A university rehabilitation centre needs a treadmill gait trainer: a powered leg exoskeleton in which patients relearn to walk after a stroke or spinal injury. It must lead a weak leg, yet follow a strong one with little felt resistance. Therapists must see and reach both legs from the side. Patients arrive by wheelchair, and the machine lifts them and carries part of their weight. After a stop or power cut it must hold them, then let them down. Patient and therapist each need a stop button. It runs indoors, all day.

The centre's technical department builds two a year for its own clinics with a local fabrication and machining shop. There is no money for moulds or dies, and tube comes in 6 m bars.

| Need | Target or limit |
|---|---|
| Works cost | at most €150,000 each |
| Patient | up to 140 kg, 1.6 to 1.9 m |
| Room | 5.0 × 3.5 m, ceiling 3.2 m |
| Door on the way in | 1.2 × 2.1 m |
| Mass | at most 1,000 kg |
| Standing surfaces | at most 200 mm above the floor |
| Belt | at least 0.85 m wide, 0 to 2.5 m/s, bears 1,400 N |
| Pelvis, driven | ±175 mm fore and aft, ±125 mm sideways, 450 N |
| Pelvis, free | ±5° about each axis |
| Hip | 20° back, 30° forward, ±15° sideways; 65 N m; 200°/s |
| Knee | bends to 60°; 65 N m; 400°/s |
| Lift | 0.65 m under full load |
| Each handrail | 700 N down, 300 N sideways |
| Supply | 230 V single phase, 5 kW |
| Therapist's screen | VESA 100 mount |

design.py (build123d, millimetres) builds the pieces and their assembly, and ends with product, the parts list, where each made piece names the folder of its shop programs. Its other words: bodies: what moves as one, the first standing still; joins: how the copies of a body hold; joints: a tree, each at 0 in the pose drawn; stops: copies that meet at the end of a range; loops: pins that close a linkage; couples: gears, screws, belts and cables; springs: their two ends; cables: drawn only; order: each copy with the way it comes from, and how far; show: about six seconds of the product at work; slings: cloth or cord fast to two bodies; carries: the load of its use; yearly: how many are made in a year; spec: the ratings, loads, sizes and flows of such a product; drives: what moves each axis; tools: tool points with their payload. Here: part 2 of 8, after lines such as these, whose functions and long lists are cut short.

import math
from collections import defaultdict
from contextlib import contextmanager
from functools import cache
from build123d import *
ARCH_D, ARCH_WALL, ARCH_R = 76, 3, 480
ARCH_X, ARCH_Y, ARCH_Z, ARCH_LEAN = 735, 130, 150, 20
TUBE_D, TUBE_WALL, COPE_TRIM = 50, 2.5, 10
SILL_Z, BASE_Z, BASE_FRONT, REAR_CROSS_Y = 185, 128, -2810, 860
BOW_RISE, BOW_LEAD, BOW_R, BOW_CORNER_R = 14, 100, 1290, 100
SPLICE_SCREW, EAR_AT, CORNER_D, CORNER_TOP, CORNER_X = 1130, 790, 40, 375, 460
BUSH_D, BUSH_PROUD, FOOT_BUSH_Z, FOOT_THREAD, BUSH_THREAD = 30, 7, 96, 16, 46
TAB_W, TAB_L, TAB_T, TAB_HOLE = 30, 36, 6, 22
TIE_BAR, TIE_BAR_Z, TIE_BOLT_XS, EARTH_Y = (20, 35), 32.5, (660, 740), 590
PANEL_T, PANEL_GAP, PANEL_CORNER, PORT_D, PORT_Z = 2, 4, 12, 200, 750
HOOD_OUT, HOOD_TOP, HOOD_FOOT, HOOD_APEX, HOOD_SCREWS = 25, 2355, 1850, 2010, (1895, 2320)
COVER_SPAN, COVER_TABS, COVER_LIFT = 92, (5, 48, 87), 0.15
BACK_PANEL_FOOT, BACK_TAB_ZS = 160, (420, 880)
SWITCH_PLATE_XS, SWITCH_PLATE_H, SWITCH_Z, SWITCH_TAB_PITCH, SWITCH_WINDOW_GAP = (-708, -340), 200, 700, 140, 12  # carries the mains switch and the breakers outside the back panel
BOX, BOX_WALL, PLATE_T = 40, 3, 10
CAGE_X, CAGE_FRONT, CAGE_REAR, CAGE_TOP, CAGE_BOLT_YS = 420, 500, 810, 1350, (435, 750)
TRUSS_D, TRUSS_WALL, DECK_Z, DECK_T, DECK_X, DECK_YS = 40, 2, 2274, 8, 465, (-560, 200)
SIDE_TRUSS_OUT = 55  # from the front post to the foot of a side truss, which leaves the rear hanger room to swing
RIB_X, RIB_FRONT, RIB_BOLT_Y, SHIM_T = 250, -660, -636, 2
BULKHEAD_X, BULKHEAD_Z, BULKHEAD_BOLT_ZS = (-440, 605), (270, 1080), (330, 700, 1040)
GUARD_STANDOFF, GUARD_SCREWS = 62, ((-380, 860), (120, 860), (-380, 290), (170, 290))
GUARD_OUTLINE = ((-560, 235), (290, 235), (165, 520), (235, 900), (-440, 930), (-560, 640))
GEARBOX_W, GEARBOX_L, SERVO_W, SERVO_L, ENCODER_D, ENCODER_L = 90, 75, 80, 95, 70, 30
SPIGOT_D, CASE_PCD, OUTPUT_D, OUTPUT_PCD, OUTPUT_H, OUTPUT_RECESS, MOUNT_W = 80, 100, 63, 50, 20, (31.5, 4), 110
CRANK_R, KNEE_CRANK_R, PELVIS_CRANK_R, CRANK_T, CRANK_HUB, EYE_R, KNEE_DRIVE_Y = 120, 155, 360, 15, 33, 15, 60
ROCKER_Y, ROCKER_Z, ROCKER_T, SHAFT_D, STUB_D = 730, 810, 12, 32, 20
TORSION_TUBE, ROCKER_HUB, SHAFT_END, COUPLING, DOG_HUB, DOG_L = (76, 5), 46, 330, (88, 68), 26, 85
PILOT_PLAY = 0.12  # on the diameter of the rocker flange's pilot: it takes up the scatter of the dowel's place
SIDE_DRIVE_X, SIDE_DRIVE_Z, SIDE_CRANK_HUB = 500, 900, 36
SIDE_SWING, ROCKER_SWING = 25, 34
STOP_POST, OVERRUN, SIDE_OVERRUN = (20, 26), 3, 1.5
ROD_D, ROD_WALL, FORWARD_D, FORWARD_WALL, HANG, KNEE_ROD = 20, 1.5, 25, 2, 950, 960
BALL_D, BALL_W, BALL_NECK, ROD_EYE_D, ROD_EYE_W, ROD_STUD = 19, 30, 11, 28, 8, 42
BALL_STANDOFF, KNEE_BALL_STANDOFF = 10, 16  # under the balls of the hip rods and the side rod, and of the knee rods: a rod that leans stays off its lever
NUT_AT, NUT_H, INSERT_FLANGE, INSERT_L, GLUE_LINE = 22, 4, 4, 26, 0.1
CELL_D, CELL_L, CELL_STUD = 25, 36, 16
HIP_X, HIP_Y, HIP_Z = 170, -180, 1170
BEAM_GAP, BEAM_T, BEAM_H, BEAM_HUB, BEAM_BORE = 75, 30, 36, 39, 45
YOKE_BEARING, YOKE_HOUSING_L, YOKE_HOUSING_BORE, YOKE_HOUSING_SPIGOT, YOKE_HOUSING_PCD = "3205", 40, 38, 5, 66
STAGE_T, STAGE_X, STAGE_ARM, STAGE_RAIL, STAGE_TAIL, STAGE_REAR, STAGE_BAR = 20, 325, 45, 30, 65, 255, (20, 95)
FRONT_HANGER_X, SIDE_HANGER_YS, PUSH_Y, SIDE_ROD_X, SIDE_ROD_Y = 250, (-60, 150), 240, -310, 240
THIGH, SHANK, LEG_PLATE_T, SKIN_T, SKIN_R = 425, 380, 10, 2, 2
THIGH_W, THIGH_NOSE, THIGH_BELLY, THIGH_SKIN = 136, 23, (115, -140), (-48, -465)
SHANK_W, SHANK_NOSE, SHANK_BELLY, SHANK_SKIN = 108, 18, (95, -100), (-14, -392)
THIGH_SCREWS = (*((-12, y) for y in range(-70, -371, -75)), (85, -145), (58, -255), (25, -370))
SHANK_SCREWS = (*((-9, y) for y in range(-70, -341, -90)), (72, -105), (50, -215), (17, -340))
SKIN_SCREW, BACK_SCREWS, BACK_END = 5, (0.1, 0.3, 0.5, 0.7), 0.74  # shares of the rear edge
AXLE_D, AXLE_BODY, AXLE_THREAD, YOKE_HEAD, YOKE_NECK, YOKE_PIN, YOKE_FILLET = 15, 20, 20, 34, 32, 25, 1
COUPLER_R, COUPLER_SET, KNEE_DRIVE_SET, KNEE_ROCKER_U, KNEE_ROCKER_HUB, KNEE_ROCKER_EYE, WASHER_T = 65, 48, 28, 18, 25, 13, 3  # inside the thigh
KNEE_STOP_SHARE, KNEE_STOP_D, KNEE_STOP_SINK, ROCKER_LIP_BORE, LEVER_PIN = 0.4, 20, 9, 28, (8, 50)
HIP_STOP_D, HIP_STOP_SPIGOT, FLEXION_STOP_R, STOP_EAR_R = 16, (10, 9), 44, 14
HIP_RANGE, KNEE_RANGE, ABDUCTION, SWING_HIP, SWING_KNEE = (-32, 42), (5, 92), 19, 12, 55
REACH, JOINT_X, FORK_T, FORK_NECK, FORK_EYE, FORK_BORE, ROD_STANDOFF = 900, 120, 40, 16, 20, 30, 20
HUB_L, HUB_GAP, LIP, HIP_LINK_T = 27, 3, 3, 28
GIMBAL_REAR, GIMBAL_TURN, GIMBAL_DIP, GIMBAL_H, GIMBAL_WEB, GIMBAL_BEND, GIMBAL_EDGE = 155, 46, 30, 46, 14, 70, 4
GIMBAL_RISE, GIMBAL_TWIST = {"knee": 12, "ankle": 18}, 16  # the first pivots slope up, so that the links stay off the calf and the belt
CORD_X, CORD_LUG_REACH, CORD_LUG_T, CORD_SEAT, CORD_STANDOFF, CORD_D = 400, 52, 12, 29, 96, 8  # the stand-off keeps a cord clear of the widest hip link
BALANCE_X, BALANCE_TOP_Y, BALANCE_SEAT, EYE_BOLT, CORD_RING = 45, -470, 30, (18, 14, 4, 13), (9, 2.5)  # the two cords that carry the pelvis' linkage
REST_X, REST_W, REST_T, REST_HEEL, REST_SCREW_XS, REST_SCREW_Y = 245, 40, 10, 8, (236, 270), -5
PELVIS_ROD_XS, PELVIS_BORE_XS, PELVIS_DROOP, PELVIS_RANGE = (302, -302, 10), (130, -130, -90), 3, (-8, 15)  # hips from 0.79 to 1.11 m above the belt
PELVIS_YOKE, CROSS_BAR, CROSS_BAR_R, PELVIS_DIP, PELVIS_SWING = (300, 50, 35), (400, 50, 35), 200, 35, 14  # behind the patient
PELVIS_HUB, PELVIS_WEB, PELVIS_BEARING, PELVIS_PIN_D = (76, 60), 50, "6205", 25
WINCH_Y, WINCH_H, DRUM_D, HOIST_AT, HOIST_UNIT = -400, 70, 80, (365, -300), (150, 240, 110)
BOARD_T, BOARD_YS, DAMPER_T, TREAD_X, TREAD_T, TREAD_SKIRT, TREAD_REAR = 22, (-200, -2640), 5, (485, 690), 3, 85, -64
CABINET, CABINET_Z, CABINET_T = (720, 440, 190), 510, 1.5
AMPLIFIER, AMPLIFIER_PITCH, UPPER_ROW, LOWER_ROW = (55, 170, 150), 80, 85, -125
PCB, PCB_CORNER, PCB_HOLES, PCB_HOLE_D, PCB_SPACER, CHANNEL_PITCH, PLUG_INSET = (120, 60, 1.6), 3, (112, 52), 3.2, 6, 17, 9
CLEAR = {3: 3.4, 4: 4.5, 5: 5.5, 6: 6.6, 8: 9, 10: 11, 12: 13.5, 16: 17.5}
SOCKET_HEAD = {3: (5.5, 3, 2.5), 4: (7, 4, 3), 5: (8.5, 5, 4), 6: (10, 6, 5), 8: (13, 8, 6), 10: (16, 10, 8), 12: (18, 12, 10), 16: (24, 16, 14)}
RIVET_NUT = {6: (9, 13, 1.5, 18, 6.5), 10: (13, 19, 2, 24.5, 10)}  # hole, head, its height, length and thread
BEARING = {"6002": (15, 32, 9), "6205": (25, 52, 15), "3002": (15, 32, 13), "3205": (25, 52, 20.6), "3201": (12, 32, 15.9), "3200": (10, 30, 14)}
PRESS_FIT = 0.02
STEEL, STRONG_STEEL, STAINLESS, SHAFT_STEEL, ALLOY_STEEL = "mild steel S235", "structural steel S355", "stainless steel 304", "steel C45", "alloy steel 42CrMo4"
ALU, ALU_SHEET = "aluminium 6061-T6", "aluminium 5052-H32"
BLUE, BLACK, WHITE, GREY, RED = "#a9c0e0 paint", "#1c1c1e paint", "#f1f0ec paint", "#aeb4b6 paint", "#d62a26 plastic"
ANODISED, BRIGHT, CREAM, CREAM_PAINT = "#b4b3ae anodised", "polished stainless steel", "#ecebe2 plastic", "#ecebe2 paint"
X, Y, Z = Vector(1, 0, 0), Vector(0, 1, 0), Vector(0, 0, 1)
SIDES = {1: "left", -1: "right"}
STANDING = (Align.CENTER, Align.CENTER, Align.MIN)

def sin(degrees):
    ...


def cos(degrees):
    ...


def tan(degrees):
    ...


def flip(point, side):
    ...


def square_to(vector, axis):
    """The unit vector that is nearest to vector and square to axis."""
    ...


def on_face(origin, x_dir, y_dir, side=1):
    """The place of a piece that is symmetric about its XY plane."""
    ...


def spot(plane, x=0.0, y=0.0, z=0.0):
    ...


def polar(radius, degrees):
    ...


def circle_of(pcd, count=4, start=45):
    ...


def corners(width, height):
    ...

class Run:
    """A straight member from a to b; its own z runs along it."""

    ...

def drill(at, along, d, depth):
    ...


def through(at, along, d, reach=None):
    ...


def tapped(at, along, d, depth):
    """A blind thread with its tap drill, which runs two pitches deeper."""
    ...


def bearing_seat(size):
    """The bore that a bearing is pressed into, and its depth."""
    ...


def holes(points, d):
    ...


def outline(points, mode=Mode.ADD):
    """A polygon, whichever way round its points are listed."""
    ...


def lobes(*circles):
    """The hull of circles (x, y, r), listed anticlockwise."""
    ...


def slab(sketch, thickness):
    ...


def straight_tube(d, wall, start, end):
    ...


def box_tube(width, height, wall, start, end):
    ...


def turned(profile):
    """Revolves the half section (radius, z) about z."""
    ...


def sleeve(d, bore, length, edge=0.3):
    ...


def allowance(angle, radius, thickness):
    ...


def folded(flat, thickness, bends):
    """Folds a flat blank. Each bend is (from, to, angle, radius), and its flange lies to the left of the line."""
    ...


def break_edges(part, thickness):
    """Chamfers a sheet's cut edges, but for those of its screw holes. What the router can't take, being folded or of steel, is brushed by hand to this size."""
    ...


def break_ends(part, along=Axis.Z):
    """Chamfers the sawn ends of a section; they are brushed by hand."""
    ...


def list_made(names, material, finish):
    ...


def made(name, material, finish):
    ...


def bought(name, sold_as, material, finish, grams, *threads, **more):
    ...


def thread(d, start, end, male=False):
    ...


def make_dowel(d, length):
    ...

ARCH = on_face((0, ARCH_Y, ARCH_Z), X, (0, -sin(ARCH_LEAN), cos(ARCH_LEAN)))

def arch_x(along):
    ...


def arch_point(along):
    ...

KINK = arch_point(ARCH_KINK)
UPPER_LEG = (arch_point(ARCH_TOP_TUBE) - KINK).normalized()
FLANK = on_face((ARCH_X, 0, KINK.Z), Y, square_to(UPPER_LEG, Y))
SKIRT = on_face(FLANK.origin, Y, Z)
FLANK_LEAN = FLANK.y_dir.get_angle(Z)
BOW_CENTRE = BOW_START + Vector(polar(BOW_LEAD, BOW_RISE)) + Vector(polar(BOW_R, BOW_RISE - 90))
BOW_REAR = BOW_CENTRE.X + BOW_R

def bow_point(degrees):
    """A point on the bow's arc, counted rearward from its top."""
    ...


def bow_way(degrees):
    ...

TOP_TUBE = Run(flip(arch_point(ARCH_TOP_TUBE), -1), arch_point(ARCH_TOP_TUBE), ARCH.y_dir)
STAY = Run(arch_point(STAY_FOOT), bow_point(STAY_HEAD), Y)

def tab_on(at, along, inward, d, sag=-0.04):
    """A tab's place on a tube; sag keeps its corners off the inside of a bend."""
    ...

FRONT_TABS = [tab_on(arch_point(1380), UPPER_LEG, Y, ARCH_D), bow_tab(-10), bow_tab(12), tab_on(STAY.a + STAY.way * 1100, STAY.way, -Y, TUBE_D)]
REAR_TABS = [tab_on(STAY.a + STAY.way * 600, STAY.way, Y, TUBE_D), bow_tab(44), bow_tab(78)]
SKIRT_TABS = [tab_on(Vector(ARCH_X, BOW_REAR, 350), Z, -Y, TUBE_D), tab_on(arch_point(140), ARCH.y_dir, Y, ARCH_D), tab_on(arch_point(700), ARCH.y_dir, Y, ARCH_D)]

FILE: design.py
HOOD_TABS = [tab_on(arch_point(along), UPPER_LEG, -X, ARCH_D) for along in HOOD_SCREWS]
BACK_TABS = [tab_on(Vector(ARCH_X, BOW_REAR, z), Z, -X, TUBE_D) for z in BACK_TAB_ZS]
EAR = tab_on(arch_point(EAR_AT), ARCH.y_dir, -X, ARCH_D)
PANEL_EDGE = TUBE_D / 2 + PANEL_GAP


def tab_holes(plane, tabs, lift=0.0):
    return [(p.X, p.Y + lift) for p in (plane.to_local_coords(spot(tab, 0, TAB_HOLE)) for tab in tabs)]


def keep_left_of(plane, a, b, margin, lift=0.0):
    """Trims the sketch to what lies at least margin to the left of the tube from a to b."""
    a, b = (plane.to_local_coords(p) + Y * lift for p in (a, b))
    way = (b - a).normalized()
    left = Z.cross(way)
    outline([tuple(a + way * u + left * v)[:2] for u, v in ((-4000, margin), (4000, margin), (4000, -4000), (-4000, -4000))], Mode.SUBTRACT)


@made("Front side panel", ALU_SHEET, WHITE)
def make_front_side_panel():
    with BuildPart() as panel:
        with BuildSketch() as shape:
            with Locations((BOW_CENTRE.X, BOW_CENTRE.Y)):
                Circle(BOW_R - PANEL_EDGE)
            keep_left_of(FLANK, TOP_TUBE.b, KINK, ARCH_D / 2 + PANEL_GAP)
            keep_left_of(FLANK, STAY.a, STAY.b, PANEL_EDGE)
            fillet(shape.vertices(), PANEL_CORNER)
            holes(tab_holes(FLANK, FRONT_TABS), CLEAR[6])
        slab(shape, PANEL_T)
    return panel.part


def rear_panel_blank(side):
    fold = allowance(FLANK_LEAN, PANEL_T, PANEL_T)
    rear, bottom, centre = BOW_REAR - PANEL_EDGE, SILL_Z + PANEL_EDGE - KINK.Z, BOW_CENTRE.Y + fold
    front = KINK.Y + (ARCH_D / 2 + PANEL_GAP) / cos(ARCH_LEAN)
    with BuildSketch() as blank:
        with BuildLine():
            Polyline((BOW_CENTRE.X, centre + BOW_R - PANEL_EDGE), (front - 60, 300), (front, 5), (front, -5), (front - bottom * tan(ARCH_LEAN), bottom), (rear, bottom), (rear, centre))
            CenterArc((BOW_CENTRE.X, centre), BOW_R - PANEL_EDGE, 0, 90)
        make_face()
        keep_left_of(FLANK, STAY.b, STAY.a, PANEL_EDGE, fold)
        fillet(blank.vertices().group_by(Axis.Y)[0].sort_by(Axis.X)[-1], BOW_CORNER_R - PANEL_EDGE)
        fillet([blank.vertices().sort_by(Axis.Y)[-1], blank.vertices().group_by(Axis.Y)[0].sort_by(Axis.X)[0]], PANEL_CORNER)
        holes(tab_holes(FLANK, REAR_TABS, fold) + tab_holes(SKIRT, SKIRT_TABS), CLEAR[6])
        holes([(ROCKER_Y, PORT_Z - KINK.Z)], PORT_D)
    return blank.sketch, PANEL_T, [((front, fold / 2), (rear, fold / 2), -side * FLANK_LEAN, PANEL_T)]


def sheet_part(blank, brushed=False):
    with BuildPart() as part:
        folded(*blank)
        if brushed:
            break_edges(part.part, blank[1])
    return part.part


@made("Left rear panel", ALU_SHEET, WHITE)
def make_left_rear_panel():
    return sheet_part(rear_panel_blank(1))


@made("Right rear panel", ALU_SHEET, WHITE)
def make_right_rear_panel():
    return sheet_part(rear_panel_blank(-1))


@bought("Port grille", "snap-in vent grille for a 200 mm hole, slots 5 wide", "abs", "#3c3e42 plastic", 90)
def make_port_grille():
    r = PORT_D / 2
    with BuildPart() as grille:
        turned([(0, 2), (r + 4, 2), (r + 6, 0), (r - 0.1, 0), (r - 0.1, -PANEL_T), (r + 0.6, -PANEL_T), (r - 0.6, -8), (r - 1.6, -8), (r - 1.6, 0), (0, 0)])
        with BuildSketch():
            with GridLocations(0, 14, 1, 12):
                Rectangle(PORT_D, 5)
            Circle(r - 8, mode=Mode.INTERSECT)
        extrude(amount=2, mode=Mode.SUBTRACT)
    return grille.part


@made("Hood", ALU_SHEET, WHITE)
def make_hood():
    edge = lambda along: arch_x(along) - ARCH_D / 2 - 1
    with BuildPart() as hood:
        with BuildSketch() as shape:
            with BuildLine():
                Polyline((edge(HOOD_FOOT), HOOD_FOOT), (edge(HOOD_TOP), HOOD_TOP), (-edge(HOOD_TOP), HOOD_TOP), (-edge(HOOD_FOOT), HOOD_FOOT))
                ThreePointArc((-edge(HOOD_FOOT), HOOD_FOOT), (0, HOOD_APEX), (edge(HOOD_FOOT), HOOD_FOOT))
            make_face()
            fillet(shape.vertices(), 20)
            holes([(side * x, y) for x, y in tab_holes(ARCH, HOOD_TABS) for side in SIDES], CLEAR[6])
        slab(shape, PANEL_T)
    return hood.part


@made("Hood spacer", ALU, ANODISED)
def make_hood_spacer():
    with BuildPart() as spacer:
        sleeve(14, CLEAR[6], HOOD_OUT - TAB_T / 2)
    return spacer.part


# The rear cover is rolled to the circle through its three pairs of tabs.
COVER_ARC = Edge.make_three_point_arc(*(flip(bow_point(degrees), 0) for degrees in COVER_TABS))
COVER_AXIS, COVER_R = COVER_ARC.arc_center, COVER_ARC.radius + TAB_T / 2 + COVER_LIFT


def cover_tab(degrees):
    out = (flip(bow_point(degrees), 0) - COVER_AXIS).normalized()
    along = square_to(bow_way(degrees), out)
    return tab_on(bow_point(degrees), along, out.cross(along) * math.copysign(1, out.cross(along).dot(-X)), TUBE_D, 0.05), out


def cover_half_width(degrees):
    return ARCH_X - PANEL_EDGE - 1 - (COVER_AXIS.Z + COVER_R * cos(degrees) - KINK.Z) * tan(FLANK_LEAN)


@made("Rear cover", ALU_SHEET, GREY)
def make_rear_cover():
    with BuildPart() as cover:
        with BuildSketch(Plane.XZ):
            with Locations((0, COVER_R)):
                Rectangle(2 * ARCH_X, PANEL_T, align=(Align.CENTER, Align.MIN))
        revolve(axis=Axis((0, 0, 0), -X), revolution_arc=COVER_SPAN)
        with BuildSketch(Plane.XZ):
            half = [(cover_half_width(180), -COVER_R), (cover_half_width(0) - 2 * PANEL_T * tan(FLANK_LEAN), COVER_R + 2 * PANEL_T)]
            outline(half + [(-x, z) for x, z in reversed(half)])
        extrude(amount=2 * COVER_R, both=True, mode=Mode.INTERSECT)
        for tab, out in map(cover_tab, COVER_TABS):
            for side in SIDES:
                through(flip(spot(tab, 0, TAB_HOLE) - COVER_AXIS, side), out, CLEAR[6])
        break_edges(cover.part, PANEL_T)
    return cover.part


BACK_PANEL = on_face((0, BOW_REAR + TAB_T / 2 + PANEL_T / 2, 0), X, Z)


# The mains switch and the breakers stand on a plate that is screwed to the right bow, on the therapist's side, and look out through a window of the back panel.
SWITCHGEAR = {"Mains unit": ((-615, SWITCH_Z), (90, 130, 90)), "Branch breakers": ((-460, SWITCH_Z), (190, 130, 90))}
SWITCH_CABLE_HOLES = [(x, SWITCH_Z - 35) for x in (-520, -490)]
SWITCH_TAB_ZS = [SWITCH_Z + way * SWITCH_TAB_PITCH / 2 for way in (-1, 1)]
SWITCH_TABS = [tab_on(Vector(ARCH_X, BOW_REAR, z), Z, -X, TUBE_D) for z in SWITCH_TAB_ZS]
SWITCH_PLATE_SCREWS = [(-spot(tab, 0, TAB_HOLE).X, z) for tab, z in zip(SWITCH_TABS, SWITCH_TAB_ZS)]


def unit_screws(at, size):
    return [(at[0], at[1] + way * (size[1] / 2 + 8)) for way in (-1, 1)]


@made("Switch plate", STEEL, BLUE)
def make_switch_plate():
    screws = [screw for at, size in SWITCHGEAR.values() for screw in unit_screws(at, size)]
    return flat_plate(span(*SWITCH_PLATE_XS, SWITCH_Z - SWITCH_PLATE_H / 2, SWITCH_Z + SWITCH_PLATE_H / 2), TAB_T, [(screws, 5), (SWITCH_PLATE_SCREWS, CLEAR[6]), (SWITCH_CABLE_HOLES, 20)], 3, brushed=True)


@made("Back panel", ALU_SHEET, GREY)
def make_back_panel():  # keeps hands from the pelvis drives, and lets the cabinet's air out
    top = COVER_AXIS.Z + COVER_R * cos(COVER_SPAN) - PANEL_GAP
    half = [(ARCH_X - PANEL_EDGE, BACK_PANEL_FOOT), (ARCH_X - PANEL_EDGE, KINK.Z), (cover_half_width(COVER_SPAN), top)]
    with BuildPart() as panel:
        with BuildSketch() as shape:
            outline(half + [(-x, z) for x, z in reversed(half)])
            fillet(shape.vertices(), PANEL_CORNER)
            holes([(side * x, z) for x, z in tab_holes(BACK_PANEL, BACK_TABS) for side in SIDES], CLEAR[6])
            with Locations((0, CABINET_Z)):
                with GridLocations(30, 240, 20, 2):
                    SlotOverall(110, 6, rotation=90, mode=Mode.SUBTRACT)
            near, far = SWITCH_PLATE_XS[0] + TAB_L, SWITCH_PLATE_XS[1] - SWITCH_WINDOW_GAP
            with Locations(((near + far) / 2, SWITCH_Z)):
                RectangleRounded(far - near, SWITCH_PLATE_H - 2 * SWITCH_WINDOW_GAP, 6, mode=Mode.SUBTRACT)
        slab(shape, PANEL_T)
    return panel.part


@made("Guard", ALU_SHEET, "#d9d5cc paint")
def make_guard():
    with BuildPart() as guard:
        with BuildSketch() as shape:
            outline(GUARD_OUTLINE)
            fillet(shape.vertices(), 20)
            holes(GUARD_SCREWS, CLEAR[6])
        slab(shape, PANEL_T)
    return guard.part


@made("Guard spacer", ALU, ANODISED)
def make_guard_spacer():
    with BuildPart() as spacer:
        sleeve(20, CLEAR[6], GUARD_STANDOFF - 2)
    return spacer.part


# ---------------------------------------------------------------- inner frame

CAGE_FOOT = SILL_Z + TUBE_D / 2 + BUSH_PROUD + PLATE_T
CAGE_CAP = CAGE_TOP + DECK_T
DRIVE_Z = HIP_Z + HANG
SIDE_TRUSS = Run((CAGE_X + SIDE_TRUSS_OUT, CAGE_FRONT - 30, CAGE_CAP), (CAGE_X + 18, -400, DECK_Z), Z)
MIDDLE_TRUSS = Run((CAGE_X - 28, CAGE_FRONT + 22, CAGE_CAP), (45, 155, DECK_Z), Z)
BULKHEAD_Y = CAGE_FRONT - BOX / 2
GUARD_Y = BULKHEAD_Y - PLATE_T - GUARD_STANDOFF
DECK_PCB = (0, 40)
DECK_CABLE_HOLES = ((110, -250), (110, 20))
WINCH_SCREWS = [(x, WINCH_Y + y) for x, y in corners(120, 80)]


def box_piece(length, cuts=(), width=BOX, height=BOX, wall=BOX_WALL, brushed=False):
    with BuildPart() as tube:
        box_tube(width, height, wall, 0, length)
        if brushed:
            break_ends(tube.part)
        for cut in cuts:
            drill(*cut)
    return tube.part


def wall_bolt(z, d):
    """A screw's hole in the wall toward +x; its head passes the other wall, so that the tube isn't crushed."""
    return [((0, 0, z), X, CLEAR[d], BOX), ((0, 0, z), -X, SOCKET_HEAD[d][0] + 1, BOX)]


@made("Front post", STEEL, BLACK)
def make_front_post():
    return box_piece(CAGE_TOP - CAGE_FOOT, [cut for z in BULKHEAD_BOLT_ZS for cut in wall_bolt(z - CAGE_FOOT, 8)])


@made("Rear post", STEEL, BLACK)
def make_rear_post():
    return box_piece(CAGE_TOP - CAGE_FOOT)


@made("Cage cross tube", STEEL, BLACK)
def make_cage_cross_tube():
    return box_piece(2 * CAGE_X - BOX)


@made("Cage side tube", STEEL, BLACK)
def make_cage_side_tube():
    return box_piece(CAGE_REAR - CAGE_FRONT - BOX)


@made("Deck rib", STEEL, BLACK)
def make_deck_rib():
    return box_piece(DECK_YS[1] - RIB_FRONT, wall_bolt(RIB_BOLT_Y - RIB_FRONT, 10))


def flat_plate(points, thickness, cuts=(), corner=5, brushed=False):
    with BuildPart() as plate:
        with BuildSketch() as shape:
            outline(points)
            if corner:
                fillet(shape.vertices(), corner)
            for centres, d in cuts:
                holes(centres, d)
        slab(shape, thickness)
        if brushed:
            break_edges(plate.part, thickness)
    return plate.part


def span(x0, x1, y0, y1):
    return [(x0, y0), (x1, y0), (x1, y1), (x0, y1)]


@made("Cage foot", STEEL, BLACK)
def make_cage_foot():
    return flat_plate(span(-32, 32, CAGE_BOLT_YS[0] - 22, CAGE_REAR + 32), PLATE_T, [([(0, y) for y in CAGE_BOLT_YS], CLEAR[FOOT_THREAD]), ([(0, EARTH_Y)], 6)], brushed=True)


@made("Cage cap", STEEL, BLACK)
def make_cage_cap():
    return flat_plate(span(-62, SIDE_TRUSS_OUT + 30, -70, 56), DECK_T, [([(0, 0)], 8)])


def truss_tube(run):
    with BuildPart() as tube:
        straight_tube(TRUSS_D, TRUSS_WALL, -TRUSS_D, run.length + TRUSS_D)
        level = run.plane.to_local_coords(run.a + Z)
        split(bisect_by=Plane((0, 0, 0), z_dir=level))
        split(bisect_by=Plane((0, 0, run.length), z_dir=-level))
    return tube.part


@made("Side truss tube", STEEL, BLACK)
def make_side_truss_tube():
    return truss_tube(SIDE_TRUSS)


@made("Middle truss tube", STEEL, BLACK)
def make_middle_truss_tube():
    return truss_tube(MIDDLE_TRUSS)


def pcb_holes(centre):
    return [(centre[0] + x, centre[1] + y) for x, y in corners(*PCB_HOLES)]


@made("Drive deck", STEEL, "#55565a paint")
def make_drive_deck():
    cable_ways, eyes = [(side * x, y) for x, y in DECK_CABLE_HOLES for side in SIDES], [(side * BALANCE_X, BALANCE_TOP_Y) for side in SIDES]
    return flat_plate(span(-DECK_X, DECK_X, *DECK_YS), DECK_T, [(cable_ways, 50), (WINCH_SCREWS, CLEAR[8]), (pcb_holes(DECK_PCB), 3), (unit_screws(HOIST_AT, HOIST_UNIT), 5), (eyes, 8)], 20)


MOTOR_SEAT = [([(0, 0)], SPIGOT_D + 0.3), (circle_of(CASE_PCD), CLEAR[6])]


def stop_posts(hub, radius, reach, ends, overrun=OVERRUN):
    """Where the posts stand, reach from its axis, that a crank's flanks meet just beyond the ends of its range."""
    flank = math.degrees(math.asin((hub + STOP_POST[0] / 2) / reach) - math.asin((hub - EYE_R) / radius))
    return [polar(reach, end + math.copysign(overrun + flank, end)) for end in ends]


# Each with x along its crank at mid travel, but for the side drive's, which are x and z on the bulkhead
LEG_POSTS = {"abduction": stop_posts(CRANK_HUB, CRANK_R, 70, (-ABDUCTION, ABDUCTION))}
DOG_POSTS = stop_posts(DOG_HUB, DOG_L, 75, (-ROCKER_SWING, ROCKER_SWING))
SIDE_POSTS = [(SIDE_DRIVE_X + across, SIDE_DRIVE_Z + up) for up, across in stop_posts(SIDE_CRANK_HUB, PELVIS_CRANK_R, 110, (-SIDE_SWING, SIDE_SWING), SIDE_OVERRUN)]


@made("Stop post", SHAFT_STEEL, "blackened steel")
def make_stop_post():
    with BuildPart() as post:
        sleeve(STOP_POST[0], 8.4, STOP_POST[1], 0.5)
    return post.part


@made("Motor plate", STEEL, BLACK)
def make_motor_plate():
    posts = [at for pair in LEG_POSTS.values() for at in pair]
    return flat_plate(span(-MOUNT_W / 2, MOUNT_W / 2, -82, DECK_Z - DRIVE_Z), PLATE_T, [*MOTOR_SEAT, (posts, 8)], 2)


@made("Hanger plate", STEEL, BLACK)
def make_hanger_plate():
    return flat_plate([(-14, -14), (14, -14), (30, DECK_Z - DRIVE_Z), (-30, DECK_Z - DRIVE_Z)], 12, [([(0, 0)], 8)], 2)


ROCKER_PLATE = span(CAGE_FRONT + BOX / 2 - ROCKER_Y, CAGE_REAR - BOX / 2 - ROCKER_Y, -70, 70)
FLANGE_BEARING_BOLTS = [(0, -45), (0, 45)]


@made("Rocker motor plate", STEEL, BLACK)
def make_rocker_motor_plate():
    return flat_plate(ROCKER_PLATE, PLATE_T, MOTOR_SEAT, 2)


@made("Rocker bearing plate", STEEL, BLACK)
def make_rocker_bearing_plate():
    (x0, _), _, (x1, _), _ = ROCKER_PLATE
    slotted = [(x0, -80), (x1, -80), (x1, 80), (22, 80), (22, -22), (-22, -22), (-22, 80), (x0, 80)]  # the shaft is laid in from above
    return flat_plate(slotted, PLATE_T, [([(y, x) for x, y in FLANGE_BEARING_BOLTS], 10), (DOG_POSTS, 8)], 2)


# What the cabinet holds: name, place on its back wall, and size
UNITS = [("Servo amplifier", ((k - 3.5) * AMPLIFIER_PITCH, UPPER_ROW), AMPLIFIER) for k in range(8)] + [
    ("Earth terminals", (-290, LOWER_ROW), (80, 110, 90)), ("Branch terminals", (-195, LOWER_ROW), (90, 110, 110)),
    ("Safety relay", (-110, LOWER_ROW), (70, 110, 110)), ("Controller", (30, LOWER_ROW), (160, 110, 80)), ("Power supply", (315, LOWER_ROW), (60, 110, 120))]
CABINET_PCB = (210, LOWER_ROW)
UNIT_SCREWS = [screw for _, at, size in UNITS for screw in unit_screws(at, size)]


@made("Bulkhead", ALU, GREY)
def make_bulkhead():
    raised = lambda points: [(x, CABINET_Z + z) for x, z in points]
    cuts = [([(SIDE_DRIVE_X + x, SIDE_DRIVE_Z + z) for x, z in centres], d) for centres, d in MOTOR_SEAT]
    cuts += [([(side * CAGE_X, z) for z in BULKHEAD_BOLT_ZS for side in SIDES] + SIDE_POSTS, 8), (GUARD_SCREWS, 6), (raised(UNIT_SCREWS), 5), (raised(pcb_holes(CABINET_PCB)), 3)]
    (x0, x1), (z0, z1) = BULKHEAD_X, BULKHEAD_Z
    return flat_plate([(x0, z0), (-x0, z0), (-x0, 740), (x1, 830), (x1, 1000), (-x0, z1), (x0, z1)], PLATE_T, cuts, 12)


# ---------------------------------------------------------------- drives

LEG_DRIVE = "servo gearmotor 230 V, 750 W from 3000 to 3600 rpm, planetary gearbox 50:1, flange output, absolute encoders on motor and output"
PELVIS_DRIVE = "servo gearmotor 230 V, 750 W from 3000 to 3600 rpm, planetary gearbox 80:1, flange output, absolute encoders on motor and output"
CASE_THREADS = [thread(6, (x, y, 0), (x, y, -14)) for x, y in circle_of(CASE_PCD)]
OUTPUT_DOWEL, *OUTPUT_SCREWS = circle_of(OUTPUT_PCD, 8, 180)  # ISO 9409-1-50-7-M6
OUTPUT_THREADS = [thread(6, (x, y, OUTPUT_H), (x, y, OUTPUT_H - 12)) for x, y in OUTPUT_SCREWS]
MOTOR_SOCKET = Vector(0, SERVO_W / 2 + 14, -GEARBOX_L - SERVO_L + 5)  # the plug's mouth, which looks along -z


def gearmotor_case():
    with BuildPart() as case:
        for width, start, length, corner in ((GEARBOX_W, 0, GEARBOX_L, 6), (SERVO_W, GEARBOX_L, SERVO_L, 10)):
            with BuildSketch(Plane.XY.offset(-start)) as section:
                Rectangle(width, width)
                chamfer(section.vertices(), corner)
            extrude(amount=-length)
        with Locations((0, 0, -GEARBOX_L - SERVO_L - ENCODER_L)):
            Cylinder(ENCODER_D / 2, ENCODER_L, align=STANDING)
        Cylinder(SPIGOT_D / 2, PLATE_T, align=STANDING)
        with Locations(MOTOR_SOCKET):
            Cylinder(11, 45, align=STANDING)
        with Locations(MOTOR_SOCKET + Vector(0, -8, 32)):
            Box(18, 16, 20)
        drill((0, 0, PLATE_T), -Z, OUTPUT_D + 0.1, 30)
        for x, y in circle_of(CASE_PCD):
            drill((x, y, 0), -Z, 6, 16)
    return case.part


def gearmotor_output():
    with BuildPart() as flange:
        turned([(0, PLATE_T - 30), (OUTPUT_D / 2, PLATE_T - 30), (OUTPUT_D / 2, OUTPUT_H - 1), (OUTPUT_D / 2 - 1, OUTPUT_H), (0, OUTPUT_H)])
        drill((0, 0, OUTPUT_H), -Z, *OUTPUT_RECESS)
        for x, y in OUTPUT_SCREWS:
            drill((x, y, OUTPUT_H), -Z, 6, 14)
        drill((*OUTPUT_DOWEL, OUTPUT_H), -Z, 6, 8)
    return flange.part


@bought("Leg gearmotor", LEG_DRIVE, "steel", "#2a2b2e paint", 5600, *CASE_THREADS)
def make_leg_gearmotor():
    return gearmotor_case()


@bought("Leg gearmotor output", LEG_DRIVE, "steel", "steel", 900, *OUTPUT_THREADS)
def make_leg_gearmotor_output():
    return gearmotor_output()


@bought("Pelvis gearmotor", PELVIS_DRIVE, "steel", "#2a2b2e paint", 6100, *CASE_THREADS)
def make_pelvis_gearmotor():
    return gearmotor_case()


@bought("Pelvis gearmotor output", PELVIS_DRIVE, "steel", "steel", 900, *OUTPUT_THREADS)
def make_pelvis_gearmotor_output():
    return gearmotor_output()


def crank(radius, hub):
    with BuildPart() as arm:
        with BuildSketch() as shape:
            add(lobes((0, 0, hub), (radius, 0, EYE_R)))
            holes(OUTPUT_SCREWS, CLEAR[6])
            holes([OUTPUT_DOWEL], 6)
            holes([(radius, 0)], 8)
            with Locations((0.58 * radius, 0)):
                SlotOverall(0.42 * radius, 18, mode=Mode.SUBTRACT)
        slab(shape, CRANK_T)
    return arm.part


@made("Hip crank", ALU, ANODISED)
def make_hip_crank():
    return crank(CRANK_R, CRANK_HUB)


@made("Knee crank", ALU, ANODISED)
def make_knee_crank():
    return crank(KNEE_CRANK_R, CRANK_HUB)


@made("Side crank", ALU, ANODISED)
def make_side_crank():
    return crank(PELVIS_CRANK_R, SIDE_CRANK_HUB)


# The fore-aft rocker
PUSH_X = STAGE_X - STAGE_TAIL - BALL_W / 2
ROCKER_END, ROCKER_ARM_X = CAGE_X - BOX / 2 + PLATE_T - OUTPUT_H, PUSH_X - BALL_W / 2 - ROCKER_T / 2


def rocker_lever(hub, length, thickness, eye=None):
    with BuildPart() as arm:
        with BuildSketch() as shape:
            add(lobes((0, 0, hub), (length, 0, EYE_R)))
            holes([(0, 0)], SHAFT_D + 0.3)
            if eye:
                holes([(length, 0)], eye)
        slab(shape, thickness)
    return arm.part


@made("Rocker arm", STEEL, BLACK)
def make_rocker_arm():
    return rocker_lever(ROCKER_HUB, PELVIS_CRANK_R, ROCKER_T, 8)


@made("Rocker dog", STEEL, BLACK)
def make_rocker_dog():
    return rocker_lever(DOG_HUB, DOG_L, CRANK_T)


@made("Torsion tube", STRONG_STEEL, BLACK)
def make_torsion_tube():
    with BuildPart() as tube:
        straight_tube(*TORSION_TUBE, ROCKER_T / 2 - ROCKER_ARM_X, ROCKER_ARM_X - ROCKER_T / 2)
    return tube.part

@made("Rocker flange", SHAFT_STEEL, "blackened steel")
def make_rocker_flange():
    """Its pilot centres it in the gearbox's output, ISO 9409-1-50, and its stub takes the coupling."""
    pilot, sunk, r, stub, end = (OUTPUT_RECESS[0] - PILOT_PLAY) / 2, 0.5 - OUTPUT_RECESS[1], CRANK_HUB + 2, SHAFT_D / 2, ROCKER_END - SHAFT_END - 4
    with BuildPart() as flange:
        turned([(0, sunk), (pilot - 0.5, sunk), (pilot, sunk + 0.5), (pilot, 0), (r, 0), (r, CRANK_T), (stub + 2, CRANK_T), (stub, CRANK_T + 2), (stub, end - 1), (stub - 1, end), (0, end)])
        for x, y in OUTPUT_SCREWS:
            through((x, y, 0), Z, CLEAR[6])
        through((*OUTPUT_DOWEL, 0), Z, 6)
    return flange.part


ROCKER_SHAFT_L, ROCKER_STUB_L = SHAFT_END + ROCKER_END + OUTPUT_H, 35


@made("Rocker shaft", STRONG_STEEL, BLACK)
def make_rocker_shaft():
    with BuildPart() as shaft:
        end, stub, r = ROCKER_SHAFT_L + ROCKER_STUB_L, STUB_D / 2 - 0.01, SHAFT_D / 2
        turned([(0, 0), (r - 1, 0), (r, 1), (r, ROCKER_SHAFT_L - 3), (r - 3, ROCKER_SHAFT_L), (stub, ROCKER_SHAFT_L), (stub, end - 1), (stub - 1, end), (0, end)])
    return shaft.part


COUPLING_HUB, COUPLING_SCREW_X, COUPLING_SCREW_SEAT, COUPLING_SCREW_ZS = 68, 24, 8, (12 - COUPLING[1] / 2, COUPLING[1] / 2 - 12)


@bought("Disc coupling", "single disc coupling 88 x 68, slit clamping hubs bored 32 for screws M10, 350 N m, bends 1 deg", "steel", "steel", 1500,
        *(thread(10, (COUPLING_SCREW_X, -1, z), (COUPLING_SCREW_X, -20, z)) for z in COUPLING_SCREW_ZS))
def make_disc_coupling():
    """The rocker runs in one bearing of its own and in the gearbox's; this takes up the angle between them."""
    r, hub, bore, half, flange = COUPLING[0] / 2, COUPLING_HUB / 2, SHAFT_D / 2, COUPLING[1] / 2, 11
    end = [(r - 3, 3), (r, 3), (r, flange), (hub, flange), (hub, half), (bore + 0.5, half), (bore, half - 0.5)]
    with BuildPart() as coupling:
        turned(end + [(x, -z) for x, z in reversed(end)])
        for z in COUPLING_SCREW_ZS:
            with Locations((hub, 0, math.copysign((flange + half) / 2, z))):
                Box(2 * hub, 2, half - flange, mode=Mode.SUBTRACT)
            drill((COUPLING_SCREW_X, 0, z), -Y, 10, hub)
            drill((COUPLING_SCREW_X, 0, z), Y, CLEAR[10], hub)
            drill((COUPLING_SCREW_X, COUPLING_SCREW_SEAT, z), Y, SOCKET_HEAD[10][0] + 1, hub)
    return coupling.part


FLANGE_UNIT, COLLAR_AT = "oval flange bearing unit, bore 20, holes 90 apart, with set screw", 29


@bought("Flange bearing", FLANGE_UNIT, "cast iron", "#2f4f7a paint", 340)
def make_flange_bearing():
    with BuildPart() as housing:
        with BuildSketch():
            for x, y in FLANGE_BEARING_BOLTS:
                add(lobes((0, 0, 30), (x, y, 12)))
            holes(FLANGE_BEARING_BOLTS, 12)
        extrude(amount=11)
        Cylinder(28, 25, align=STANDING)
        drill((0, 0, 0), Z, 29.1, 25)
    return housing.part


@bought("Flange bearing ring", FLANGE_UNIT, "bearing steel", "steel", 100, thread(5, (14.5, 0, COLLAR_AT), (STUB_D / 2, 0, COLLAR_AT)))
def make_flange_bearing_ring():
    with BuildPart() as ring:
        straight_tube(29, (29 - STUB_D) / 2, 0, COLLAR_AT + 4)
        drill((0, 0, COLLAR_AT), X, 5, 15)
    return ring.part


# ---------------------------------------------------------------- rods

ROD_END = "rod end M8 male, high-misalignment ball 30 wide, tilts 28 deg, 10 kN"
SEAT = NUT_AT + NUT_H + INSERT_FLANGE  # from a ball's centre to the end of the tube


@bought("Rod end", ROD_END, "zinc steel", "zinc steel", 28, thread(8, (0, 0, 18), (0, 0, ROD_STUD), True))
def make_rod_end():
    with BuildPart() as end:
        Cylinder(ROD_EYE_D / 2, ROD_EYE_W, rotation=(0, 90, 0))
        turned([(0, 12), (3.8, 12), (3.8, 15), (4, 18), (4, ROD_STUD - 0.8), (3.2, ROD_STUD), (0, ROD_STUD)])
        Sphere(BALL_D / 2 + 0.03, mode=Mode.SUBTRACT)
    return end.part


@bought("Rod end ball", ROD_END, "bearing steel", "chrome", 20)
def make_rod_end_ball():
    neck, half = BALL_NECK / 2, BALL_W / 2
    waist = math.sqrt((BALL_D / 2) ** 2 - neck ** 2)
    with BuildPart() as ball:
        with BuildSketch(Plane.XZ):
            with BuildLine():
                Polyline((neck, waist), (neck, half - 4), (7, half - 1.5), (7, half), (4, half), (4, -half), (7, -half), (7, 1.5 - half), (neck, 4 - half), (neck, -waist))
                ThreePointArc((neck, -waist), (BALL_D / 2, 0), (neck, waist))
            make_face()
        revolve(axis=Axis.Z)
    return ball.part


def rod_insert(d, wall):
    spigot = d / 2 - wall - GLUE_LINE
    with BuildPart() as insert:
        turned([(4, -INSERT_FLANGE), (d / 2, -INSERT_FLANGE), (d / 2, 0), (spigot, 0), (spigot, INSERT_L - 1), (spigot - 1, INSERT_L), (4, INSERT_L)])
    return insert.part


@made("Rod insert", ALU, ANODISED)
def make_rod_insert():
    return rod_insert(ROD_D, ROD_WALL)


@made("Large rod insert", ALU, ANODISED)
def make_large_rod_insert():
    return rod_insert(FORWARD_D, FORWARD_WALL)


CELL_THREADS = thread(8, (0, 0, 0), (0, 0, 18)), thread(8, (0, 0, CELL_L), (0, 0, CELL_L + CELL_STUD), True)


def load_cell():
    with BuildPart() as cell:
        turned([(4, 0), (9, 0), (CELL_D / 2, 5), (CELL_D / 2, CELL_L - 5), (9, CELL_L), (4, CELL_L), (4, CELL_L + CELL_STUD), (0, CELL_L + CELL_STUD), (0, 20), (4, 20)])
        with Locations(Plane((0, 0, CELL_L / 2), z_dir=X).offset(CELL_D / 2 - 2)):
            Cylinder(3.5, 7, align=STANDING)  # socket
    return cell.part


@bought("Load cell", "in-line load cell 2 kN, 350 ohm bridge, M8 male and female", "stainless steel", "#3a3b3e paint", 70, *CELL_THREADS)
def make_load_cell():
    return load_cell()


@bought("Heavy load cell", "in-line load cell 5 kN, 350 ohm bridge, M8 male and female", "stainless steel", "#3a3b3e paint", 75, *CELL_THREADS)
def make_heavy_load_cell():
    return load_cell()


# Ball centres of the stage's and the pelvis' rods
BEAM_REAR = HIP_Y - BEAM_GAP
BEAM_FRONT = BEAM_REAR - BEAM_T
SIDE_ROD = Run((SIDE_DRIVE_X, BULKHEAD_Y - OUTPUT_H - CRANK_T - BALL_W / 2, SIDE_DRIVE_Z + PELVIS_CRANK_R), (SIDE_ROD_X, SIDE_ROD_Y, HIP_Z + STAGE_T / 2 + BALL_STANDOFF + BALL_W / 2), Z)
PELVIS = on_face((0, BEAM_REAR - BEAM_T / 2, HIP_Z + BEAM_H / 2 + BALL_W / 2), X, (0, cos(PELVIS_DROOP), sin(PELVIS_DROOP)))
PELVIS_REACH = (REACH - BEAM_GAP - BEAM_T / 2) / cos(PELVIS_DROOP)  # the patient's hips lie as far ahead of the shadow's as knees and ankles do
PELVIS_ARM_R = CROSS_BAR_R + CROSS_BAR[1] + HUB_GAP
PELVIS_YOKE_AT = PELVIS_REACH - PELVIS_ARM_R - PELVIS_HUB[1] - HUB_GAP - PELVIS_YOKE[1]
PELVIS_RODS = [Run((x, 0, 0), (bore, -PELVIS_YOKE_AT, 0), Z) for x, bore in zip(PELVIS_ROD_XS, PELVIS_BORE_XS)]
PELVIS_BORE = 26
# Each pair of forward rods meets in a fork. Both rods point at the patient's joint, so the drives only push and pull them, and their load cells sit at the balls, where no rod bends.
# Their frame: origin between the balls, x outward, y to the rear.
FORK_U, FORK_FACE = JOINT_X - HIP_X, GIMBAL_REAR + HUB_L + HUB_GAP
BALL_U = {"knee": THIGH_W / 2 + WASHER_T + BALL_W / 2, "ankle": SHANK_W / 2 + SKIN_T + BALL_W / 2}


def forward_rod(joint, ball):
    """From a ball to the end of its tube in the fork."""
    centre = Vector(FORK_U, -REACH)
    way = (Vector(ball, 0) - centre).normalized()
    return Run((ball, 0, 0), centre + way * ((FORK_FACE + FORK_T) / (way.Y * cos(GIMBAL_RISE[joint])) - FORK_BORE), Z)


FORWARD_RODS = {joint: [forward_rod(joint, u + ROD_STANDOFF), forward_rod(joint, -u)] for joint, u in BALL_U.items()}
FORWARD_TUBES = {f"{kind} {joint} tube": run.length - SEAT - CELL_L for joint, runs in FORWARD_RODS.items() for kind, run in zip(("Outer", "Inner"), runs)}

ROD_TUBES = {
    "Hanger tube": HANG - 2 * SEAT,
    "Drive rod tube": HANG - 2 * SEAT - CELL_L,
    "Knee rod tube": KNEE_ROD - 2 * SEAT - CELL_L,
    "Coupler tube": THIGH - 2 * SEAT,
    "Push rod tube": ROCKER_Y - PUSH_Y - 2 * SEAT - CELL_L,
    "Side rod tube": SIDE_ROD.length - 2 * SEAT - CELL_L,
    "Pelvis rod tube": PELVIS_RODS[0].length + PELVIS_BORE - SEAT - CELL_L,
    "Pelvis diagonal tube": PELVIS_RODS[2].length + PELVIS_BORE - SEAT - CELL_L,
    **FORWARD_TUBES,
}
list_made(ROD_TUBES, ALU, "#1c1c1e anodised")


@cache
def make_rod_tube(name):
    with BuildPart() as tube:
        straight_tube(*((FORWARD_D, FORWARD_WALL) if name in FORWARD_TUBES else (ROD_D, ROD_WALL)), 0, ROD_TUBES[name])
    return tube.part


# ---------------------------------------------------------------- stage

BEAM_SCREW_XS = (STAGE_X - 10, STAGE_X - STAGE_ARM + 9)
STAGE_PCB = (0, sum(STAGE_BAR) / 2)


@made("Stage beam", ALU, ANODISED)
def make_stage_beam():
    """Drawn with its rear face on z = 0 and y upward."""
    seat, depth = bearing_seat(YOKE_BEARING)
    with BuildPart() as beam:
        with BuildSketch() as shape:
            Rectangle(2 * STAGE_X, BEAM_H)
            with Locations((-HIP_X, 0), (HIP_X, 0)):
                Circle(BEAM_HUB)
            fillet([v for v in shape.vertices() if abs(v.Y) > 1 and abs(v.X) < STAGE_X - 1], 20)
        extrude(amount=BEAM_T)
        for side in SIDES:
            drill((side * HIP_X, 0, 0), Z, seat, depth)
            drill((side * HIP_X, 0, 0), Z, BEAM_BORE, BEAM_T)
            for x, y in circle_of(YOKE_HOUSING_PCD):
                tapped((side * HIP_X + x, y, BEAM_T), -Z, 6, 18)
            drill((side * FRONT_HANGER_X, 0, 0), Z, 8, BEAM_T)
            for x in BEAM_SCREW_XS:
                drill((side * x, 0, 0), Z, CLEAR[8], BEAM_T)
            for x in REST_SCREW_XS:
                tapped((side * x, -BEAM_H / 2, BEAM_T / 2 - REST_SCREW_Y), Y, 8, 16)
        for x in PELVIS_ROD_XS:
            tapped((x, BEAM_H / 2, BEAM_T / 2), -Y, 8, 18)
    return beam.part


@made("Yoke housing", ALU, ANODISED)
def make_yoke_housing():
    """It holds a hip yoke's second bearing ahead of the beam; the two share the moment of the leg."""
    (seat, width), spigot, bore = bearing_seat(YOKE_BEARING), BEAM_BORE / 2 - 0.02, YOKE_HOUSING_BORE / 2
    with BuildPart() as housing:
        turned([(bore, -YOKE_HOUSING_SPIGOT), (spigot - 0.5, -YOKE_HOUSING_SPIGOT), (spigot, 0.5 - YOKE_HOUSING_SPIGOT), (spigot, 0), (BEAM_HUB, 0), (BEAM_HUB, YOKE_HOUSING_L - 0.5),
                (BEAM_HUB - 0.5, YOKE_HOUSING_L), (seat / 2, YOKE_HOUSING_L), (seat / 2, YOKE_HOUSING_L - width), (bore, YOKE_HOUSING_L - width)])
        for x, y in circle_of(YOKE_HOUSING_PCD):
            drill((x, y, 0), Z, CLEAR[6], YOKE_HOUSING_L)
    return housing.part


@made("Stage plate", ALU, ANODISED)
def make_stage_plate():
    arm, rail, tail = STAGE_X - STAGE_ARM, STAGE_X - STAGE_RAIL, STAGE_X - STAGE_TAIL
    with BuildPart() as plate:
        with BuildSketch() as shape:
            half = [(arm, STAGE_BAR[0] - 40), (arm, BEAM_REAR), (STAGE_X, BEAM_REAR), (STAGE_X, STAGE_REAR), (tail, STAGE_REAR), (tail, PUSH_Y - 45), (70, STAGE_BAR[1])]
            half.insert(0, (arm - 40, STAGE_BAR[0]))
            outline(half + [(-x, y) for x, y in reversed(half)])
            for side in SIDES:
                outline([(side * x, y) for x, y in ((rail, STAGE_BAR[0] + 25), (rail, PUSH_Y - 60), (85, STAGE_BAR[1] - 25), (85, STAGE_BAR[0] + 25))], Mode.SUBTRACT)
            fillet([v for v in shape.vertices() if v.Y > BEAM_REAR + 1], 8)
            holes([(side * (arm - 20), HIP_Y + CRANK_R) for side in SIDES], 60)  # room for the ends of the knee rods
            holes([(SIDE_ROD_X, SIDE_ROD_Y)], 8)
            holes(pcb_holes(STAGE_PCB), 3)
        slab(shape, STAGE_T)
        for side in SIDES:
            for x in BEAM_SCREW_XS:
                tapped((side * x, BEAM_REAR, 0), Y, 8, 22)
            for y in SIDE_HANGER_YS:
                tapped((side * STAGE_X, y, 0), X * -side, 8, 18)
            tapped((side * tail, PUSH_Y, 0), X * side, 8, 18)
    return plate.part


# ---------------------------------------------------------------- shadow legs

LEVER_GAP = 8
LEVER_AT = BEAM_GAP + BEAM_T + YOKE_HOUSING_L + LEVER_GAP  # from the hip to the rear face of the abduction lever
PLATE_U, SHANK_PLATE_U = THIGH_W / 2 - LEG_PLATE_T / 2, SHANK_W / 2 - LEG_PLATE_T / 2
BEARING_U = THIGH_W / 2 - BEARING["6002"][2]
ROCKER_BEARING_U = KNEE_ROCKER_U + CRANK_T - BEARING["3002"][2]
AXLE_END = THIGH_W / 2 - 0.5
COUPLER_EAR = polar(COUPLER_R, -COUPLER_SET)


@made("Hip yoke", ALLOY_STEEL, "blackened steel")
def make_hip_yoke():
    """Its pin runs forward along z, and the hip axle passes through its head along x."""
    head, neck, pin, end = YOKE_HEAD / 2, YOKE_NECK / 2, YOKE_PIN / 2, LEVER_AT + CRANK_T + 1
    with BuildPart() as yoke:
        turned([(0, -20), (head - 1, -20), (head, -19), (head, 18), (neck, 22), (neck, BEAM_GAP), (pin, BEAM_GAP), (pin, end - 1), (pin - 1, end), (0, end)])
        fillet(yoke.edges().filter_by(GeomType.CIRCLE).filter_by_position(Axis.Z, BEAM_GAP - 0.1, BEAM_GAP + 0.1).sort_by(SortBy.RADIUS)[0], YOKE_FILLET)
        through((0, 0, 0), X, AXLE_BODY)
        drill((0, 0, -20), Z, 8, 20)
        through((0, 0, LEVER_AT + CRANK_T / 2), Y, LEVER_PIN[0] - PRESS_FIT)
    return yoke.part


@made("Abduction lever", ALU, ANODISED)
def make_abduction_lever():
    with BuildPart() as lever:
        with BuildSketch() as shape:
            add(lobes((0, 0, LEVER_PIN[1] / 2), (CRANK_R, 0, EYE_R - 2)))
            holes([(0, 0)], YOKE_PIN)
            holes([(CRANK_R, 0)], 8.2)
        slab(shape, CRANK_T)
        through((0, 0, 0), Y, LEVER_PIN[0] - PRESS_FIT, 30)
    return lever.part


@bought("Lever pin", "hardened dowel pin 8 m6 x 50, steel, ISO 8734", "bearing steel", "steel", 20)
def make_lever_pin():
    return make_dowel(*LEVER_PIN)


def axle(start, end):
    """An axle with a thick middle from start to end, bearing seats beyond, and a thread in each end."""
    seat, body = AXLE_D / 2, AXLE_BODY / 2 + PRESS_FIT
    with BuildPart() as shaft:
        turned([(0, -AXLE_END), (seat - 0.5, -AXLE_END), (seat, 0.5 - AXLE_END), (seat, start), (body - 0.5, start), (body, start + 0.5),
                (body, end - 0.5), (body - 0.5, end), (seat, end), (seat, AXLE_END - 0.5), (seat - 0.5, AXLE_END), (0, AXLE_END)])
        for way in (1, -1):
            tapped((0, 0, way * AXLE_END), Z * -way, 8, AXLE_THREAD)
    return shaft.part


@made("Hip axle", ALLOY_STEEL, "blackened steel")
def make_hip_axle():
    return axle(-ROCKER_BEARING_U, ROCKER_BEARING_U)


@made("Knee axle", ALLOY_STEEL, "blackened steel")
def make_knee_axle():
    return axle(LEG_PLATE_T - SHANK_W / 2, SHANK_W / 2 - LEG_PLATE_T)


@made("Ankle axle", ALU, ANODISED)
def make_ankle_axle():
    half = SHANK_W / 2 - LEG_PLATE_T
    with BuildPart() as shaft:
        sleeve(AXLE_BODY, 0, 2 * half, 0.5)
        tapped((0, 0, 0), Z, 8, AXLE_THREAD)
        tapped((0, 0, 2 * half), -Z, 8, AXLE_THREAD)
    return shaft.part


# Turned sleeves and flat washers by outside, bore and length
SLEEVES = {
    "Yoke spacer": (YOKE_PIN + 6, YOKE_PIN + 0.2, LEVER_GAP),
    "Yoke sleeve": (YOKE_PIN + 6, YOKE_PIN + 0.2, BEAM_T + YOKE_HOUSING_L - 2 * BEARING[YOKE_BEARING][2]),
    "Hip sleeve": (AXLE_BODY, AXLE_D + 0.2, BEARING_U - KNEE_ROCKER_U - CRANK_T),
    "Rocker spacer": (AXLE_BODY, 8.4, 2 * KNEE_ROCKER_U),
    "Knee spacer": (AXLE_BODY, AXLE_D + 0.2, BEARING_U - SHANK_W / 2),
    "Axle washer": (AXLE_BODY, 8.4, WASHER_T),
    "Coupler sleeve": (14, 8.4, SHANK_W / 2 - LEG_PLATE_T - BALL_W / 2),
    "Cord spacer": (14, 8.4, CORD_STANDOFF),
    "Pelvis spacer": (PELVIS_PIN_D + 6, PELVIS_PIN_D + 0.2, HUB_GAP),
    "Pelvis sleeve": (PELVIS_PIN_D + 6, PELVIS_PIN_D + 0.2, PELVIS_HUB[1] - 2 * BEARING[PELVIS_BEARING][2]),
    "Deck sleeve": (12, CLEAR[6], BOARD_T + 2 * DAMPER_T - RIVET_NUT[6][2]),
    "Shaft washer": (32, 8.4, WASHER_T),
    "Rod spacer": (AXLE_BODY, 8.4, ROD_STANDOFF),
    "Ball spacer": (AXLE_BODY, 8.4, BALL_STANDOFF),
    "Knee ball spacer": (AXLE_BODY, 8.4, KNEE_BALL_STANDOFF),
}
list_made(SLEEVES, ALU, ANODISED)


@cache
def make_sleeve(name):
    outside, bore, length = SLEEVES[name]
    with BuildPart() as ring:
        if length > WASHER_T:
            sleeve(outside, bore, length)
        else:
            straight_tube(outside, (outside - bore) / 2, 0, length)
    return ring.part


def thigh_outline(grow=0):
    return lobes((0, 0, THIGH_NOSE + grow), (0, -THIGH, THIGH_NOSE + grow), (THIGH_BELLY[0] - 15, THIGH_BELLY[1], 15 + grow))


def shank_outline():
    return lobes((0, 0, SHANK_NOSE), (0, -SHANK, SHANK_NOSE), (SHANK_BELLY[0] - 15, SHANK_BELLY[1], 15), (*COUPLER_EAR, 14))


def rear_edge(length, nose, belly):
    """The straight rear edge of a leg plate, as a plane: x runs down it, z looks out of it."""
    top, foot = Vector(belly[0] - 15, belly[1]), Vector(0, -length)
    way = (foot - top).normalized()
    turn = math.degrees(math.asin((nose - 15) / (foot - top).length))
    down = way.rotate(Axis.Z, turn)
    out = Z.cross(down)
    return Plane(top + out * 15, x_dir=down, z_dir=out), (foot - top).length * cos(turn)


THIGH_BACK, SHANK_BACK = rear_edge(THIGH, THIGH_NOSE, THIGH_BELLY), rear_edge(SHANK, SHANK_NOSE, SHANK_BELLY)


def back_threads(edge, length):
    for share in BACK_SCREWS:
        tapped(spot(edge, share * length), -edge.z_dir, SKIN_SCREW, 10)


# The knee's rocker is a fork: the coupler's pin and a tie join its two plates. Just before the knee is straight, its lower edge lies on a post in the thigh.
COUPLER_PIN, ROCKER_TIE = (polar(COUPLER_R, way * (COUPLER_SET - KNEE_DRIVE_SET)) for way in (-1, 1))
ROCKER_EDGE = Vector(CRANK_R, 0) - Vector(COUPLER_PIN)
KNEE_STOP = (Vector(COUPLER_PIN) + ROCKER_EDGE * KNEE_STOP_SHARE + ROCKER_EDGE.normalized().cross(Z) * (KNEE_ROCKER_EYE + KNEE_STOP_D / 2)).rotate(Axis.Z, KNEE_RANGE[0] - KNEE_DRIVE_SET)
KNEE_STOP_L = THIGH_W / 2 - LEG_PLATE_T - KNEE_ROCKER_U


def beside_lines(first, second):
    """The point that lies at a given distance from the origin along each of two directions, each as (distance, degrees)."""
    (p, a), (q, b) = first, second
    return (p * sin(b) - q * sin(a)) / sin(b - a), (q * cos(a) - p * cos(b)) / sin(b - a)


# Two pins cross the thigh, and meet the neck of the hip yoke from below and from above, whatever the abduction. At full flexion the knee's rocker meets the upper one too.
NECK_REACH = (YOKE_NECK + HIP_STOP_D) / 2
ROCKER_FLANK = KNEE_RANGE[1] + COUPLER_SET - 2 * KNEE_DRIVE_SET + math.degrees(math.acos((KNEE_ROCKER_HUB - KNEE_ROCKER_EYE) / COUPLER_R))
HIP_STOPS = [beside_lines((NECK_REACH, 90 + HIP_RANGE[0]), (KNEE_ROCKER_HUB + HIP_STOP_D / 2, ROCKER_FLANK)),
             polar(FLEXION_STOP_R, 180 + HIP_RANGE[1] + math.degrees(math.asin(NECK_REACH / FLEXION_STOP_R)))]


@made("Hip stop", ALLOY_STEEL, "blackened steel")
def make_hip_stop():  # captive between the thigh's plates
    r, half, (spigot, length) = HIP_STOP_D / 2, THIGH_W / 2 - LEG_PLATE_T - 0.1, HIP_STOP_SPIGOT
    end = [(r, half - 0.5), (r - 0.5, half), (spigot / 2 - 0.03, half), (spigot / 2 - 0.03, half + length - 1), (spigot / 2 - 1, half + length), (0, half + length)]
    with BuildPart() as pin:
        turned(end + [(x, -z) for x, z in reversed(end)])
    return pin.part


def thigh_plate(lever):
    with BuildPart() as plate:
        with BuildSketch() as shape:
            add(thigh_outline())
            if lever:
                add(lobes((0, 0, THIGH_NOSE), (40, -45, 15), (CRANK_R, 0, EYE_R)))
            else:
                add(lobes((0, 0, THIGH_NOSE), (THIGH_BELLY[0] - 15, THIGH_BELLY[1], 15), (KNEE_STOP.X, KNEE_STOP.Y, 12)))
            add(lobes((0, 0, THIGH_NOSE), (*HIP_STOPS[0], STOP_EAR_R)))
            holes([(CRANK_R, 0) if lever else KNEE_STOP], 8)
            holes(HIP_STOPS, HIP_STOP_SPIGOT[0])
            add(lobes((6, -95, 8), (4, -335, 8), (68, -148, 8)), mode=Mode.SUBTRACT)
            holes([(0, 0), (0, -THIGH)], bearing_seat("6002")[0])
            holes(THIGH_SCREWS, SKIN_SCREW)
        slab(shape, LEG_PLATE_T)
        back_threads(*THIGH_BACK)
    return plate.part


@made("Inner thigh plate", ALU, ANODISED)
def make_inner_thigh_plate():  # its arm takes the flexion rod
    return thigh_plate(True)


@made("Outer thigh plate", ALU, ANODISED)
def make_outer_thigh_plate():
    return thigh_plate(False)


@made("Shank plate", ALU, ANODISED)
def make_shank_plate():
    with BuildPart() as plate:
        with BuildSketch() as shape:
            add(shank_outline())
            add(lobes((8, -90, 7), (6, -300, 7), (55, -115, 7)), mode=Mode.SUBTRACT)
            holes([(0, 0)], AXLE_D)
            holes([COUPLER_EAR, (0, -SHANK)], 8.2)
            holes(SHANK_SCREWS, SKIN_SCREW)
        slab(shape, LEG_PLATE_T)
        back_threads(*SHANK_BACK)
    return plate.part
